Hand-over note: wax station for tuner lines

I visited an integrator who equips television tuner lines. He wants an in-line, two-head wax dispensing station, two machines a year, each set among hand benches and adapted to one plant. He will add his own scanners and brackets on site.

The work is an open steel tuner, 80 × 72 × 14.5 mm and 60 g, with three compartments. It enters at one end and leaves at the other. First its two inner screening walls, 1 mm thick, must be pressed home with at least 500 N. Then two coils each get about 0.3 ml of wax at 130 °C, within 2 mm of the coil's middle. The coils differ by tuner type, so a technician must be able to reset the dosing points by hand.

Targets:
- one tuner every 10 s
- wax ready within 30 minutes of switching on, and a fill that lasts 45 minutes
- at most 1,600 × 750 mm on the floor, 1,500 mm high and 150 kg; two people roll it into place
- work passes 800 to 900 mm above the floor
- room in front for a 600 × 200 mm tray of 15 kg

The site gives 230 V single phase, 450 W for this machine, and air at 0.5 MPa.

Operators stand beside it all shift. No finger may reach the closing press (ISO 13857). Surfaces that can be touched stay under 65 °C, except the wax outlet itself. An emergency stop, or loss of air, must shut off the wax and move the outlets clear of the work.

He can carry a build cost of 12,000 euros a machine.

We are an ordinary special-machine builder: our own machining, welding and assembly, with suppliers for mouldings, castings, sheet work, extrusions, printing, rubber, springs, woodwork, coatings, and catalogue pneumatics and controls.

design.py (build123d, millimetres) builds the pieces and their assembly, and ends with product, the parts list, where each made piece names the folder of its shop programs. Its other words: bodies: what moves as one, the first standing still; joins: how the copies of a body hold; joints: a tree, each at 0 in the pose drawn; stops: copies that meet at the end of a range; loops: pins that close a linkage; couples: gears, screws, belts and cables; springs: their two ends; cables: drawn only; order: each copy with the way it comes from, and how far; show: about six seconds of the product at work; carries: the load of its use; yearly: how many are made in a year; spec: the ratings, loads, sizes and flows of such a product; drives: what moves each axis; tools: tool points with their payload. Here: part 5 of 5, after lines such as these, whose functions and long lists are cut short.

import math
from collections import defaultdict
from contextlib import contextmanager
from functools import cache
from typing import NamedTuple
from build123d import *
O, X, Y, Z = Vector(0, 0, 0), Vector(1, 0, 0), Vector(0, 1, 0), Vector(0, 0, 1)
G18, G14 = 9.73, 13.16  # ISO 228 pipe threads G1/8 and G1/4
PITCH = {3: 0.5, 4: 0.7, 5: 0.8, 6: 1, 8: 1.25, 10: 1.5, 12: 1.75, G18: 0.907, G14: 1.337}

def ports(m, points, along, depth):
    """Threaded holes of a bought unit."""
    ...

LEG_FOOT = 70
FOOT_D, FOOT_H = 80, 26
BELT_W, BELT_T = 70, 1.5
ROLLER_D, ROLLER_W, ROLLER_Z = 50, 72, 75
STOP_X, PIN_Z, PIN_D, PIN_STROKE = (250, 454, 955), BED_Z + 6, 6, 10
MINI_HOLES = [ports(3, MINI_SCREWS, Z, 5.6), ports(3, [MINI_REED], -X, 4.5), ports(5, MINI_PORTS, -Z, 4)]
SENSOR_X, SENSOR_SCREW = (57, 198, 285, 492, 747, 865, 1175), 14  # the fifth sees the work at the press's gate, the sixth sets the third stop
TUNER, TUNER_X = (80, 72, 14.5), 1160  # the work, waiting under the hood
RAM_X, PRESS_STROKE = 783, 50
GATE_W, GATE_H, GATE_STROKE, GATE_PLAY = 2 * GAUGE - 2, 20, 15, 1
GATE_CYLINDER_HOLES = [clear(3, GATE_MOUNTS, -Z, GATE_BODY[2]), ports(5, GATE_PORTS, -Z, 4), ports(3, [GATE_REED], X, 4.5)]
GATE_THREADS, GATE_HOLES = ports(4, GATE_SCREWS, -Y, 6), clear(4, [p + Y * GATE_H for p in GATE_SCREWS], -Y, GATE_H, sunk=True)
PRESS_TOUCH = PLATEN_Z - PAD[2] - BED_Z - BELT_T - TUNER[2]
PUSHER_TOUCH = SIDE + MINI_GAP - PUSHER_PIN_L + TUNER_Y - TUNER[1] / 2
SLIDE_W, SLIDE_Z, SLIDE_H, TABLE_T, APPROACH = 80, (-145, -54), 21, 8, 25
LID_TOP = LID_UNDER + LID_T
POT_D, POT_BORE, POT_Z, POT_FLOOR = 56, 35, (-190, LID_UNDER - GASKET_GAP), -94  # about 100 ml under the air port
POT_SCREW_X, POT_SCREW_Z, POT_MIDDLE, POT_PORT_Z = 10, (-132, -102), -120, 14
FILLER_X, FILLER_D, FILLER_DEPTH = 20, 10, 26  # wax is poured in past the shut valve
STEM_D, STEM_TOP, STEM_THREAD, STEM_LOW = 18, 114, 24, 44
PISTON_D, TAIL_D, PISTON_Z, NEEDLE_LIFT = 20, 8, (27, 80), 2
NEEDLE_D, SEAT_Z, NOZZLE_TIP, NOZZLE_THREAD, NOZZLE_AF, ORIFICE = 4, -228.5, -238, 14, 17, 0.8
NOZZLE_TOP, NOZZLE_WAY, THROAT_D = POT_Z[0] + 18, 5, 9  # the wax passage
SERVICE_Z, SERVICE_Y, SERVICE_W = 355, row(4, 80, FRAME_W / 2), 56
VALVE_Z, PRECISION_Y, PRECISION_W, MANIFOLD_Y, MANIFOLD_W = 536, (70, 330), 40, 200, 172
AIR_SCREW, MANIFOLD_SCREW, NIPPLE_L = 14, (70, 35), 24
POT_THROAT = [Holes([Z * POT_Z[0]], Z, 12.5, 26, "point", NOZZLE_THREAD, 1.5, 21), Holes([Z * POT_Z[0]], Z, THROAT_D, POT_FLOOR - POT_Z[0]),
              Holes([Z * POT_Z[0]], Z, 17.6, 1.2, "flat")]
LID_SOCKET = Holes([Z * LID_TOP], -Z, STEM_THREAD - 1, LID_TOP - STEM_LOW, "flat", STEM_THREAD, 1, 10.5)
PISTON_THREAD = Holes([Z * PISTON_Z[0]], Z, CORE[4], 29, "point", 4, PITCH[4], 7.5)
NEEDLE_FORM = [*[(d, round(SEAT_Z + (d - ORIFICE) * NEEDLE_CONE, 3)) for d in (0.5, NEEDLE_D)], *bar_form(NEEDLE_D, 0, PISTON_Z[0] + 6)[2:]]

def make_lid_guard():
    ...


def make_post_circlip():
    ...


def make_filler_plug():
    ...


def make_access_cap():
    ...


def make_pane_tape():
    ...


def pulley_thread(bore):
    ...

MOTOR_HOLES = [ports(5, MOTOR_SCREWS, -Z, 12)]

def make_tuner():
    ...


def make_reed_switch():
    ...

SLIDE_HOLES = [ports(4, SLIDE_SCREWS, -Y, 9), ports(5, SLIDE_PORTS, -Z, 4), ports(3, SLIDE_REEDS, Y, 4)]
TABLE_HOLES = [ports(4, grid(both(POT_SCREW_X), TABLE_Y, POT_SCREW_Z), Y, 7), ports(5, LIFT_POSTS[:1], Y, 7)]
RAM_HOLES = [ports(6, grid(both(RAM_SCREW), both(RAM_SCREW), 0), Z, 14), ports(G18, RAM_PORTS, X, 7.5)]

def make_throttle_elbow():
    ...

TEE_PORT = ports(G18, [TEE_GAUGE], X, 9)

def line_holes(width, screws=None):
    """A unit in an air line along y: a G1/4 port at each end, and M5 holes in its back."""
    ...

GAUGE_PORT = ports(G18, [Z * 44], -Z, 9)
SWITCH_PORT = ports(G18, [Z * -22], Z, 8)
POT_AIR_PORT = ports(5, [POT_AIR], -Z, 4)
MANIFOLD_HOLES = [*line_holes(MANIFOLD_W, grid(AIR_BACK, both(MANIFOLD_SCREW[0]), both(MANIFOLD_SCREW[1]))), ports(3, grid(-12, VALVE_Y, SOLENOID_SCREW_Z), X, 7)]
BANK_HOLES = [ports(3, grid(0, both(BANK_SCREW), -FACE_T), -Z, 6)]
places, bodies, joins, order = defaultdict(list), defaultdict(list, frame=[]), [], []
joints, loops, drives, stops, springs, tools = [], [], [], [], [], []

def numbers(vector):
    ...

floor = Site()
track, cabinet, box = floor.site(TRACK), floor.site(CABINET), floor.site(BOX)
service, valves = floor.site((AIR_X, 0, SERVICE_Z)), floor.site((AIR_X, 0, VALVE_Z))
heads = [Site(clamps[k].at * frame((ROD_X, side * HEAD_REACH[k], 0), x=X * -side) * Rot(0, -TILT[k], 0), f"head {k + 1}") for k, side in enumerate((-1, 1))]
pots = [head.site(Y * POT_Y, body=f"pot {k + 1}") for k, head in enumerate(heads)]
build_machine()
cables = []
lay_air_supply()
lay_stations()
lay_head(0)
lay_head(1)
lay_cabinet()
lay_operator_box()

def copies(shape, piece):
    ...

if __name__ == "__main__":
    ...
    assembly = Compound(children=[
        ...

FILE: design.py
        *copies(make_filler_plug(), "Filler plug"),  # Filler plug
        *copies(make_lid_guard(), "Lid guard"),  # Lid guard
        *copies(make_access_cap(), "Access cap"),  # Access cap
        *copies(make_post_circlip(), "Post circlip"),  # Post circlip
        *copies(make_reed_switch(), "Slide reed switch"),  # Slide reed switch
        *copies(make_throttle_elbow(), "Slide throttle elbow"),  # Slide throttle elbow
        *copies(make_pane_tape(), "Pane tape"),  # Pane tape
        *copies(make_tuner(), "Tuner"),  # Tuner
    ])

# ================================================================ The product
AL, AL_SHEET, AL_SECTION, STEEL, MILD = "aluminium 6061-T6", "aluminium 5052-H32", "aluminium 6063-T6", "steel DC01", "mild steel S235"
CREAM, WHITE, BLACK, DARK = "#ece4d0 paint", "#f5f3ea paint", "#161616 paint", "#1b1c1f anodised"


def thread(male, d, pitch, start, end):
    return {"male": male, "d": d, "pitch": pitch, "from": numbers(start), "to": numbers(end)}


def stud(d, z0, z1, pitch=None):
    return [thread(True, d, pitch or PITCH[d], Z * z0, Z * z1)]


def sockets(*groups):
    return [thread(False, h.tap, h.pitch, p, p + h.along * h.thread) for h in groups if h.tap for p in h.points]


def made(material, finish, *names, **more):
    return {name: {"folder": name.lower().replace(" ", "_"), "material": material, "finish": finish, **more} for name in names}


def bought(sold_as, *parts):
    """A unit and its parts: (piece, material, finish, grams) and its threads, if it has any."""
    return {name: {"bought": sold_as, "material": material, "finish": finish, "grams": grams, **({"threads": threads[0]} if threads else {})}
            for name, material, finish, grams, *threads in parts}


SCREW_STANDARDS = {"Cap screw": "ISO4762", "Button screw": "ISO7380", "Countersunk screw": "ISO10642", "Set screw": "ISO4026"}
BUTTON_THREAD, LAMP_THREAD = stud(22, 0, -16, 1), stud(16, 0, -12, 1)
pieces = {
    **made(AL_SECTION, "#303235 anodised", "Leg", "Long rail", "Short rail", "Cross rail", "Shelf arm", "Pedestal"),
    **made("plywood", BLACK, "Shelf"),
    **made("rubber NBR", "black rubber", "Shelf mat"),
    **made(STEEL, CREAM, "Deck cover", "End cover", "Entry hood", "Cabinet front", "Cabinet shell", "Door", "Operator box", "Box lid", "Service hatch"),
    **made(STEEL, WHITE, "Head cover"),
    **made(STEEL, BLACK, "Instrument panel"),
    **made(STEEL, "#e0b94e paint", "Button plate"),
    **made("galvanised steel DX51D", "zinc steel", "Backplate", "Belt guard"),
    **made(MILD, CREAM, "Door block", "Door strike", "Stay bracket", "Box doubler"),
    **made(MILD, "zinc steel", "Conveyor bracket", "Take up lug", "Door stay"),
    **made(MILD, "blackened steel", "Cylinder bracket"),
    **made("acrylic", "clear", "Door pane"),
    **made(AL_SHEET, DARK, "Faceplate", "Service plate", "Valve plate", "Press side"),
    **made(AL, DARK, "Base plate", "Side member", "Front guide rail", "Back guide rail", "Motor plate", "Bearing plate", "Take up plate",
           "Press portal", "Press top", "Platen", "Post base", "Safety collar", "Cross clamp", "Head cap", "Head frame"),
    **made(AL, "aluminium", "Cover bar", "Conveyor spacer", "Roller", "Deck pillar"),
    **made(AL, WHITE, "Head plate"),
    **made("stainless steel 304", "stainless steel", "Slider bed", "Needle spring"),
    **made("steel C45", "blackened steel", "Drive shaft", "Tail shaft", "Tilt rod"),
    **made("steel C45", "chrome", "Post", "Guide rod"),
    **made("acetal (POM)", "white plastic", "Stop pin", "Pusher pin", "Press pad"),
    **made("phenolic laminate", "brown plastic", "Insulator"),
    **made(AL, "aluminium", "Melt pot", threads=sockets(POT_THROAT[0])),
    **made(AL, "#4a4840 anodised", "Pot lid", threads=sockets(LID_SOCKET)),
    **made(AL, "#6b6350 anodised", "Lid guard"),
    **made("rubber FKM", "black rubber", "Lid seal"),
    **made("spring steel", "steel", "Lift spring"),
    **made("acetal (POM)", "black plastic", "Press gate"),
    **made("stainless steel 303", "stainless steel", "Needle cylinder", threads=stud(STEM_THREAD, STEM_LOW + 3, LID_TOP, 1)),
    **made("stainless steel 303", "stainless steel", "Needle", threads=stud(NEEDLE_D, NEEDLE_FORM[-1][1], PISTON_Z[0] - 1)),
    **made("brass C360", "brass", "Needle piston", threads=sockets(PISTON_THREAD)),
    **made("brass C360", "brass", "Nozzle", threads=stud(NOZZLE_THREAD, POT_Z[0] + 3.7, NOZZLE_TOP, 1.5)),

    **{name: {"bought": f"{SCREW_STANDARDS[kind]} {size}", "finish": "blackened steel"}
       for name in places for kind, _, size in [name.rpartition(" ")] if kind in SCREW_STANDARDS},
    **{name: {"bought": standard} for name, standard in {
        "Foot nut": "ISO4032 M12", "Ram nut": "ISO4035 M10x1.25", "Earth nut": "ISO4032 M4", "Door washer": "NYLON M6",
        "Clinch nut M3": "CLINCH M3", "Clinch nut M4": "CLINCH M4", "Clinch nut M6": "CLINCH M6", "Standoff": "STANDOFF M4x10", "Box standoff": "STANDOFF M3x6",
        "Pillar stud": "ROD M6x20", "Door stud": "STUD M5x12", "Lock nut": "ISO7040 M5", "Stay washer": "NYLON M5",
        "Earth stud": "STUD M5x12", "Stop bolt": "ISO4017 M6x45", "Stop nut": "ISO4032 M6", "Cable gland": "GLAND M12",
        "Bearing inner ring": "BEARING 6001", "Bearing outer ring": "BEARING 6001"}.items()},
    "Earth screw": {"bought": "ISO4762 M4x10", "finish": "blackened steel"},
    **{name: {"bought": f"ORING {size}", "material": "rubber FKM"}
       for name, size in {"Nozzle seal": "14x1.5", "Piston seal": "17x1.5", "Tail seal": "5.5x1.5", "Needle seal": "4x1"}.items()},
    "Circlip": {"bought": "shaft circlip DIN 471 12 x 1, groove 11.5 x 1.1", "material": "spring steel", "finish": "blackened steel", "grams": 0.5, "flexible": True},
    "Post circlip": {"bought": "shaft circlip DIN 471 25 x 1.2, groove 23.9 x 1.3", "material": "spring steel", "finish": "blackened steel", "grams": 1.8, "flexible": True},
    "Tuner": {"bought": "television tuner chassis, 80 x 72", "material": "steel", "finish": "tin", "grams": 60, "prop": True},
    **bought("thick washer DIN 7349, 6.4 x 17 x 3", ("Washer", "steel", "zinc steel", 4.6)),
    **bought("spring lock washer M4, DIN 127 B, 4.1 x 7.6 x 0.9", ("Lock washer M4", "spring steel", "zinc steel", 0.2)),
    **bought("spring lock washer M5, DIN 127 B, 5.1 x 9.2 x 1.2", ("Lock washer M5", "spring steel", "zinc steel", 0.4)),
    **bought("grooved anchor post for a tension spring, M5, short", ("Short spring post", "stainless steel", "stainless steel", 5, stud(5, 0, -6))),
    **bought("grooved anchor post for a tension spring, M5, long", ("Long spring post", "stainless steel", "stainless steel", 9.5, stud(5, 0, -6))),
    **bought("screw plug DIN 908 M10 x 1 with captive FKM ring", ("Filler plug", "brass", "brass", 8, stud(FILLER_D, 0, -8, 1))),
    **bought("silicone blanking cap for a 16 hole in 3 sheet, 200 C", ("Access cap", "silicone", "#55503f plastic", 1.3)),
    **bought("double-sided acrylic foam tape 6 x 1, 1200 long", ("Pane tape", "foam", "black rubber", 5)),
    **bought("rubber edge trim for 1.5 sheet, 80 long", ("Edge trim", "rubber", "black rubber", 1.6)),
    **bought("rubber grommet for a 40 hole in 10 plate", ("Base grommet", "rubber", "black rubber", 8)),
    **bought("shoulder screw 6 x 4, M5", ("Shoulder screw", "steel", "blackened steel", 4.5, stud(5, 0, -6))),
    **bought("P-clip 6 mm, band 12 wide, silicone-lined steel, 200 C, M5", ("Cable clip", "steel", "zinc steel", 4.4), ("Cable clip liner", "silicone", "black rubber", 0.7)),
    **bought("dog point set screw M8 x 30", ("Pivot screw", "steel", "zinc steel", 9, stud(8, 0, 24))),
    **bought("parallel key DIN 6885 A 5 x 5 x 20", ("Key", "steel C45", "steel", 3.7)),
    **bought("T-slot nut for profile, slot 8, M8", ("Slot nut M8", "steel", "zinc steel", 12, sockets(ports(8, [Z * 1.2], -Z, 7.6)))),
    **bought("T-slot nut for profile, slot 8, M6", ("Slot nut M6", "steel", "zinc steel", 13, sockets(ports(6, [Z * 1.2], -Z, 7.6)))),
    **bought("panel nut M22 x 1", ("Button nut", "brass", "nickel", 9, [thread(False, 22, 1, O, Z * 5)])),
    **bought("panel nut M16 x 1", ("Lamp nut", "brass", "nickel", 4, [thread(False, 16, 1, O, Z * 4)])),
    **bought("sintered bronze bush 10 x 14 x 12", ("Guide bush", "sintered bronze", "bronze", 6)),
    **bought("rubber grommet for a 40 hole in 1.5 sheet", ("Grommet", "rubber", "black rubber", 4)),
    **bought("rubber grommet for a 40 hole in 2 sheet", ("Panel grommet", "rubber", "black rubber", 4)),
    **bought("rubber grommet for a 25 hole in 1.5 sheet", ("Box grommet", "rubber", "black rubber", 2.5)),
    **bought("end cap for 40 x 40 profile", ("Arm cap", "PA6", "black plastic", 7)),
    **bought("levelling foot M12, fixed base 80, 500 kg", ("Levelling foot", "steel", "blackened steel", 320, stud(12, FOOT_H + 8, LEG_FOOT + 15))),
    **bought("die-cast corner bracket 40 x 40 for profile, slot 8", ("Corner bracket", "aluminium", BLACK, 52)),
    **bought("machine castor 50 x 24, nylon wheel, double ball race, stem M8 x 11, 100 kg", ("Castor stem", "steel", "zinc steel", 52, stud(8, 0, 11)),
             ("Castor fork", "steel", "zinc steel", 130), ("Castor wheel", "PA6", "black plastic", 52)),
    **bought("polyurethane conveyor belt 70 x 1.5 x 2685 with a spiral lace, -10 to 90 C", ("Conveyor belt", "TPU", "#2f5c47 plastic", 340)),
    **bought("timing belt HTD 5M, 9 wide, endless, 350 long, 70 teeth", ("Toothed belt", "rubber", "black rubber", 11)),
    **bought("timing pulley HTD 5M, 20 teeth, 9 mm belt, bore 10", ("Motor pulley", "aluminium", "aluminium", 32, sockets(pulley_thread(10)))),
    **bought("timing pulley HTD 5M, 20 teeth, 9 mm belt, bore 12", ("Roller pulley", "aluminium", "aluminium", 30, sockets(pulley_thread(12)))),
    **bought("speed-control gear motor 230 V 25 W with thermal protector, tachogenerator and 36:1 spur gearbox, 80 mm flange",
             ("Gearmotor", "aluminium", "grey paint", 2350, sockets(*MOTOR_HOLES)), ("Gearmotor shaft", "steel", "steel", 32)),

    **bought("guided miniature air cylinder 10 x 10, magnetic piston, 39 N at 5 bar", ("Mini cylinder", "aluminium", DARK, 30, sockets(*MINI_HOLES)),
             ("Mini cylinder rod", "stainless steel", "stainless steel", 10, [thread(True, 3, 0.5, O, Y * 6)])),
    **bought("low-profile air slide table 16 x 25, 80 wide and 21 high, cylinder beside the table, cushions, seals for 150 C, magnetic piston, 100 N at 5 bar",
             ("Air slide", "aluminium", "aluminium", 290, sockets(*SLIDE_HOLES)), ("Air slide table", "aluminium", "aluminium", 140, sockets(*TABLE_HOLES))),
    **bought("guided miniature air cylinder 10 x 15, twin guide rods, magnetic piston, 39 N at 5 bar",
             ("Gate cylinder", "aluminium", DARK, 58, sockets(*GATE_CYLINDER_HOLES)), ("Gate cylinder rod", "stainless steel", "stainless steel", 30, sockets(GATE_THREADS))),
    **bought("reed switch for air cylinders, 24 V", ("Reed switch", "PA6", "black plastic", 2)),
    **bought("heat-resistant reed switch for air cylinders, 24 V, 120 C", ("Slide reed switch", "PPS-GF40", "black plastic", 2)),
    **bought("compact air cylinder 40 x 50, outside thread M10 x 1.25, with two reed switches", ("Press cylinder", "aluminium", "aluminium", 560, sockets(*RAM_HOLES)),
             ("Press cylinder rod", "stainless steel", "stainless steel", 90, stud(10, -7, -26, 1.25)), ("Press reed switch", "PA6", "black plastic", 2)),
    **bought("push-in elbow M5 for 4 mm tube, all metal, 150 C", ("Elbow", "brass", "nickel", 7, stud(5, 0, -3.5))),
    **bought("one-way throttle elbow M5 for 4 mm tube", ("Throttle elbow", "brass", "black plastic", 7, stud(5, 0, -3.5))),
    **bought("one-way throttle elbow M5 for 4 mm tube, all metal, FKM seals, 150 C", ("Slide throttle elbow", "brass", "nickel", 7, stud(5, 0, -3.5))),
    **bought("one-way throttle elbow G1/8 for 6 mm tube", ("Press elbow", "brass", "black plastic", 20, stud(G18, 0, -7))),
    **bought("push-in elbow G1/4 for 8 mm tube", ("Outlet elbow", "brass", "#27306a plastic", 22, stud(G14, 0, -7))),
    **bought("brass push-in elbow G1/4 for 8 mm tube", ("Brass elbow", "brass", "brass", 34, stud(G14, 0, -7))),
    **bought("push-in fitting M5 for 6 mm tube, 150 C", ("Hose fitting", "brass", "#d2603a plastic", 7, stud(5, 0, -3.5))),
    **bought("hexagon nipple G1/4", ("Nipple", "brass", "nickel", 60, stud(G14, 0, -7) + stud(G14, NIPPLE_L, NIPPLE_L + 7))),

    **bought("branch block G1/4, with a G1/8 gauge port and an outlet for 6 mm tube",
             ("Gauge tee", "aluminium", "#9a968a paint", 80, stud(G14, 0, -7) + stud(G14, NIPPLE_L, NIPPLE_L + 7) + sockets(TEE_PORT))),
    **bought("pressure gauge 40 mm, 0 to 10 bar, back entry G1/8", ("Line gauge", "steel", "white paint", 55, stud(G18, 0, -7))),
    **bought("screw plug G1/4", ("End plug", "brass", "nickel", 20, stud(G14, 0, -7))),
    **bought("toggle valve 3/2, M5 to 4 mm tube, vents its outlet when off", ("Vent valve", "brass", "nickel", 30, stud(5, 0, -3.5))),
    **bought("hand slide shut-off valve G1/4 for 10 mm hose", ("Shut off valve", "brass", "nickel", 95, stud(G14, 0, -7))),
    **bought("air filter G1/4 with metal bowl and drain, 10 bar", ("Filter head", "aluminium", "#9a968a paint", 230,
              sockets(*line_holes(SERVICE_W)) + stud(40, -22, -30, 1.5) + stud(8, -30, -38)),
             ("Filter element", "sintered bronze", "bronze", 30, sockets(ports(8, [Z * -30], -Z, 10))),
             ("Filter bowl", "aluminium", "#a39c90 paint", 120, [thread(False, 40, 1.5, Z * -22, Z * -32)])),
    **bought("air regulator G1/4 with gauge, 0.5 to 8.5 bar", ("Regulator", "aluminium", "#9a968a paint", 380, sockets(*line_holes(SERVICE_W), GAUGE_PORT) + stud(10, -52, -64)),
             ("Regulator knob", "acetal", "black plastic", 45, sockets(ports(10, [Z * -52], -Z, 14))),
             ("Regulator gauge", "steel", "white paint", 65, stud(G18, 44, 37))),
    **bought("solenoid soft-start and dump valve 3/2, G1/4, 24 V DC 3 W, vents at rest", ("Dump valve", "aluminium", "aluminium", 340, sockets(*line_holes(SERVICE_W), SWITCH_PORT)),
             ("Dump valve coil", "PA6", "black plastic", 130)),
    **bought("air pressure switch G1/8, 1 to 7 bar, 24 V", ("Pressure switch", "zinc", "#7c84a0 paint", 260, stud(G18, 0, 7))),
    **bought("precision air regulator 0.2 to 1 bar, through supply G1/4", ("Precision regulator", "aluminium", BLACK, 300, sockets(*line_holes(PRECISION_W), POT_AIR_PORT) + stud(10, -44, -56)),
             ("Precision knob", "acetal", "black plastic", 35, sockets(ports(10, [Z * -44], -Z, 14)))),
    **bought("valve manifold with nine solenoid valves 5/2 and two 3/2, 24 V DC 1 W, multi-pin plug", ("Manifold", "aluminium", DARK, 1150, sockets(*MANIFOLD_HOLES)),
             ("Solenoid valve", "aluminium", "black plastic", 110)),
    **bought("solenoid valve 5/2 for 6 mm tube, 24 V DC 2 W", ("Press valve", "aluminium", "black plastic", 120)),

    **bought("inductive proximity sensor 24 V, block type, flush, range 4 mm, with cable", ("Part sensor", "PBT", "black plastic", 14)),
    **bought("sensor distributor, twelve M8 sockets, 24 V", ("Sensor distributor", "PBT", "black plastic", 90)),
    **bought("cartridge heater 6.5 x 40, 230 V 150 W", ("Cartridge heater", "stainless steel", "stainless steel", 8)),
    **bought("screw-in thermocouple type K, M6", ("Thermocouple", "stainless steel", "stainless steel", 5, stud(6, 0, -10))),
    **bought("ceramic thermal cut-out 170 C, 250 V 10 A, M4 stud", ("Thermal cut out", "ceramic", "white", 7, stud(4, 0, -6))),
    **bought("ceramic terminal block 250 V 6 A", ("Terminal block", "ceramic", "white", 9)),
    **bought("terminal strip, 24 ways at 8 mm, 24 V", ("Terminal strip", "PA6", "grey plastic", 100)),
    **bought("top-hat rail 35 x 7.5 x 500", ("Long DIN rail", "steel", "zinc steel", 180)),
    **bought("top-hat rail 35 x 7.5 x 220", ("Short DIN rail", "steel", "zinc steel", 80)),
    **bought("residual-current circuit breaker and main switch, two poles, 230 V 6 A, 30 mA, rail clip", ("Breaker", "PA6", "light grey plastic", 230)),
    **bought("fuse holder with 2 A fuse, rail clip", ("Fuse holder", "PA6", "light grey plastic", 60)),
    **bought("contactor 230 V 9 A, coil 24 V DC, rail clip", ("Contactor", "PA6", "dark grey plastic", 420)),
    **bought("enclosed power supply 230 V to 24 V 3 A, rail clip", ("Power supply", "aluminium", "aluminium", 520)),
    **bought("motor speed controller 230 V with run capacitor, rail clip", ("Speed controller", "ABS", "dark grey plastic", 260)),
    **bought("solid state relay 230 V 10 A with heat sink, rail clip", ("Solid state relay", "aluminium", "black plastic", 240)),
    **bought("row of 42 three-deck terminal blocks, 126 ways, with earth terminals, rail clip", ("Terminal row", "PA6", "grey plastic", 780)),
    **bought("programmable controller 24 V, 40 inputs, 24 outputs, rail clip", ("Programmable controller", "ABS", "#d9bfa5 plastic", 900)),
    **bought("plug-in relay 24 V DC with socket, rail clip", ("Relay socket", "PA6", "black plastic", 55), ("Relay", "PC", "#d9792b plastic", 35)),
    **bought("panel temperature controller 48 x 48 with bezel, 230 V, 12 V output for SSR, alarm contact", ("Temperature controller", "ABS", "#b4b4ae plastic", 130),
             ("Controller display", "acrylic", "black plastic", 3), ("Controller clamp", "ABS", "grey plastic", 6)),
    **bought("slide potentiometer 20 k with bezel and clamp", ("Speed fader", "ABS", "#9a9c98 plastic", 45), ("Fader clamp", "ABS", "grey plastic", 6)),
    **bought("flush quarter-turn latch with friction brake", ("Latch housing", "zinc", BLACK, 110), ("Latch clamp", "steel", "zinc steel", 25),
             ("Latch handle", "zinc", BLACK, 35), ("Latch tongue", "steel", "zinc steel", 34)),
    **bought("push button 22 mm, green, 24 V", ("Run button", "zinc", "chrome", 45, BUTTON_THREAD), ("Run button cap", "PC", "#3f7d68 plastic", 3)),
    **bought("mushroom push button 22 mm, green, 24 V", ("Start button", "zinc", "chrome", 45, BUTTON_THREAD), ("Start button cap", "PC", "#1f6b45 plastic", 12)),
    **bought("emergency stop button 22 mm, twist to reset, two break contacts", ("Emergency stop", "zinc", "chrome", 55, BUTTON_THREAD),
             ("Emergency stop cap", "PC", "#d23a28 plastic", 12)),
    **bought("key switch 22 mm, 24 V", ("Key switch", "zinc", "chrome", 70, BUTTON_THREAD)),
    **bought("pilot lamp 16 mm, red LED, 24 V 0.4 W", ("Red lamp", "PC", "#9c2a20 plastic", 10, LAMP_THREAD)),
    **bought("pilot lamp 16 mm, orange LED, 24 V 0.4 W", ("Orange lamp", "PC", "#e0653e plastic", 10, LAMP_THREAD)),
    **bought("pilot lamp 16 mm, green LED, 24 V 0.4 W", ("Green lamp", "PC", "#2f7563 plastic", 10, LAMP_THREAD)),
    **bought("bank of seven push switches, 24 V", ("Switch bank", "ABS", "#77787a plastic", 60, sockets(*BANK_HOLES))),
    **bought("bar of seven indicator LEDs, 24 V 0.7 W", ("Lamp bar", "PC", "white plastic", 20, sockets(*BANK_HOLES))),
    **bought("round mains inlet connector, two poles and earth, 250 V 10 A", ("Mains inlet", "PA6", "black plastic", 25, stud(22, 0, -14, 1))),
}


def dose(n):
    """One station's cycle: stop the work, seat it, bring the nozzle down, open the needle, and let go."""
    arrive = TUNER_X - TUNER[0] / 2 - STOP_X[n - 1] - PIN_D / 2
    return [convey(arrive, 0.8, **{f"stop {n}": PIN_STROKE}),
            {"move": {f"pusher {n}": PUSHER_TOUCH, f"approach {n}": APPROACH}, "seconds": 0.4},
            {"move": {f"needle {n}": NEEDLE_LIFT}, "seconds": 0.2},
            {"move": {f"needle {n}": 0}, "seconds": 0.2},
            {"move": {f"pusher {n}": 0, f"approach {n}": 0, f"stop {n}": 0}, "seconds": 0.4}]


def convey(distance, seconds, **more):
    return {"move": {"feed": distance, "belt": round(math.degrees(2 * distance / (ROLLER_D + BELT_T))), **more}, "seconds": seconds}


product = {
    "name": "In-line two-head wax dispensing station",
    "yearly": 2,
    "pieces": pieces,
    "bodies": dict(bodies),
    "joins": joins,
    "joints": joints,
    "loops": loops,
    "stops": stops,
    "couples": [{"follows": "drive roller", "drive": "belt", "between": ["Roller pulley-1", "Motor pulley-1"], "belt": "Toothed belt-1"},
                {"follows": "tail roller", "drive": "drive roller", "between": ["Roller-2", "Roller-1"], "belt": "Conveyor belt-1"}],
    "springs": springs,
    "drives": drives,
    "tools": tools,
    # Supplies
    #   230 V 50 Hz, 2 A: inlet, 6 A breaker with 30 mA trip, terminal row; from there to the 24 V supply, both temperature controllers and the contactor.
    #   230 V switched, 1.6 A: contactor to the speed controller (motor, 0.3 A) and through two 2 A fuses to the solid state relays (heaters, 0.65 A each).
    #   24 V DC, 3 A supply, 1.5 A drawn: programmable controller, relays, contactor coil, valves, sensors and lamps.
    #   Air, 0.5 MPa: shut-off valve, filters, regulator, soft-start and dump valve, manifold and press valve.
    #   Air, 0.02 to 0.1 MPa: precision regulators, vent valves, red tubes, pots. To fill a pot, vent it and take out its filler plug; the needle stays shut.
    # Loads and inputs
    #   Belt motor and tachogenerator: speed controller, 7 mm cable through the side grommet; the fader sets the speed.
    #   Heaters: solid state relay, red 6 mm silicone cable with earth through the heater way, clip, gland, terminal block in the head, cut-out.
    #   Thermocouples: temperature controllers, grey 3 mm compensating cable through the signal way.
    #   At temperature: the band alarm contacts of both temperature controllers, in series on one controller input, black 4 mm cables; no cycle starts without it.
    #   Eleven manifold valves: controller outputs, 10 mm multicore. Dump valve and pressure switch: 4 mm cables.
    #   Part sensors, reed switches, start button and press valve: two distributors, 7 mm trunks to the controller.
    #   Press: the reed switches of both shut gates, in series, pull in the relay that feeds the press valve; a finger under a gate keeps it dead.
    #   The controller strokes it once the work lies at the first gate and the belt stands, and opens the gates only with the ram up.
    #   The third stop lets one tuner at a time go to the press, and each station lets go only when the next is empty.
    #   Tubes and leads inside the heads are PTFE, and so are the 6 x 4 needle hoses on the hot stems.
    #   Operator panel: two terminal strips, each with a 9 mm cable of 25 cores beside the pedestal.
    #   Earth: inlet to the terminal row; from there singly to cabinet, door, panel, frame, deck cover, motor and heads (plate, pot and cover).
    #   Emergency stop: opens the self-holding relay, which drops the contactor (motor, heaters) and the dump valve; springs shut the needles and lift the pots.
    "cables": cables,
    "order": order,
    "carries": [{"on": ["Shelf mat-1"], "newtons": 150}, {"on": ["Slider bed-1"], "newtons": 30}],
    "show": [{"move": {"gate 1": GATE_STROKE}, "seconds": 0.2}, convey(TUNER_X - RAM_X, 0.9),
             {"move": {"gate 2": GATE_STROKE, "stop 3": PIN_STROKE}, "seconds": 0.2},
             {"move": {"press": PRESS_TOUCH}, "seconds": 0.5}, {"move": {"press": 0}, "seconds": 0.5}, {"move": {"gate 1": 0, "gate 2": 0}, "seconds": 0.2},
             *dose(2), *dose(1), convey(TUNER_X - SENSOR_X[0], 0.7, **{"stop 3": 0})],
    "spec": {"grams": 130000,
             "volts": 230, "watts": 450, "hot": {f"Cartridge heater-{n}": 130 for n in (1, 2)},
             "flows": [{"of": "molten wax", "bar": 1, "in": numbers(pot.point((10, 0, POT_PORT_Z))), "out": numbers(pot.point(Z * (NOZZLE_TIP + 2))),
                        "open": {f"needle {n}": NEEDLE_LIFT}, "shut": {f"needle {n}": 0}, "bore": 0.5} for n, pot in enumerate(pots, 1)]},
}
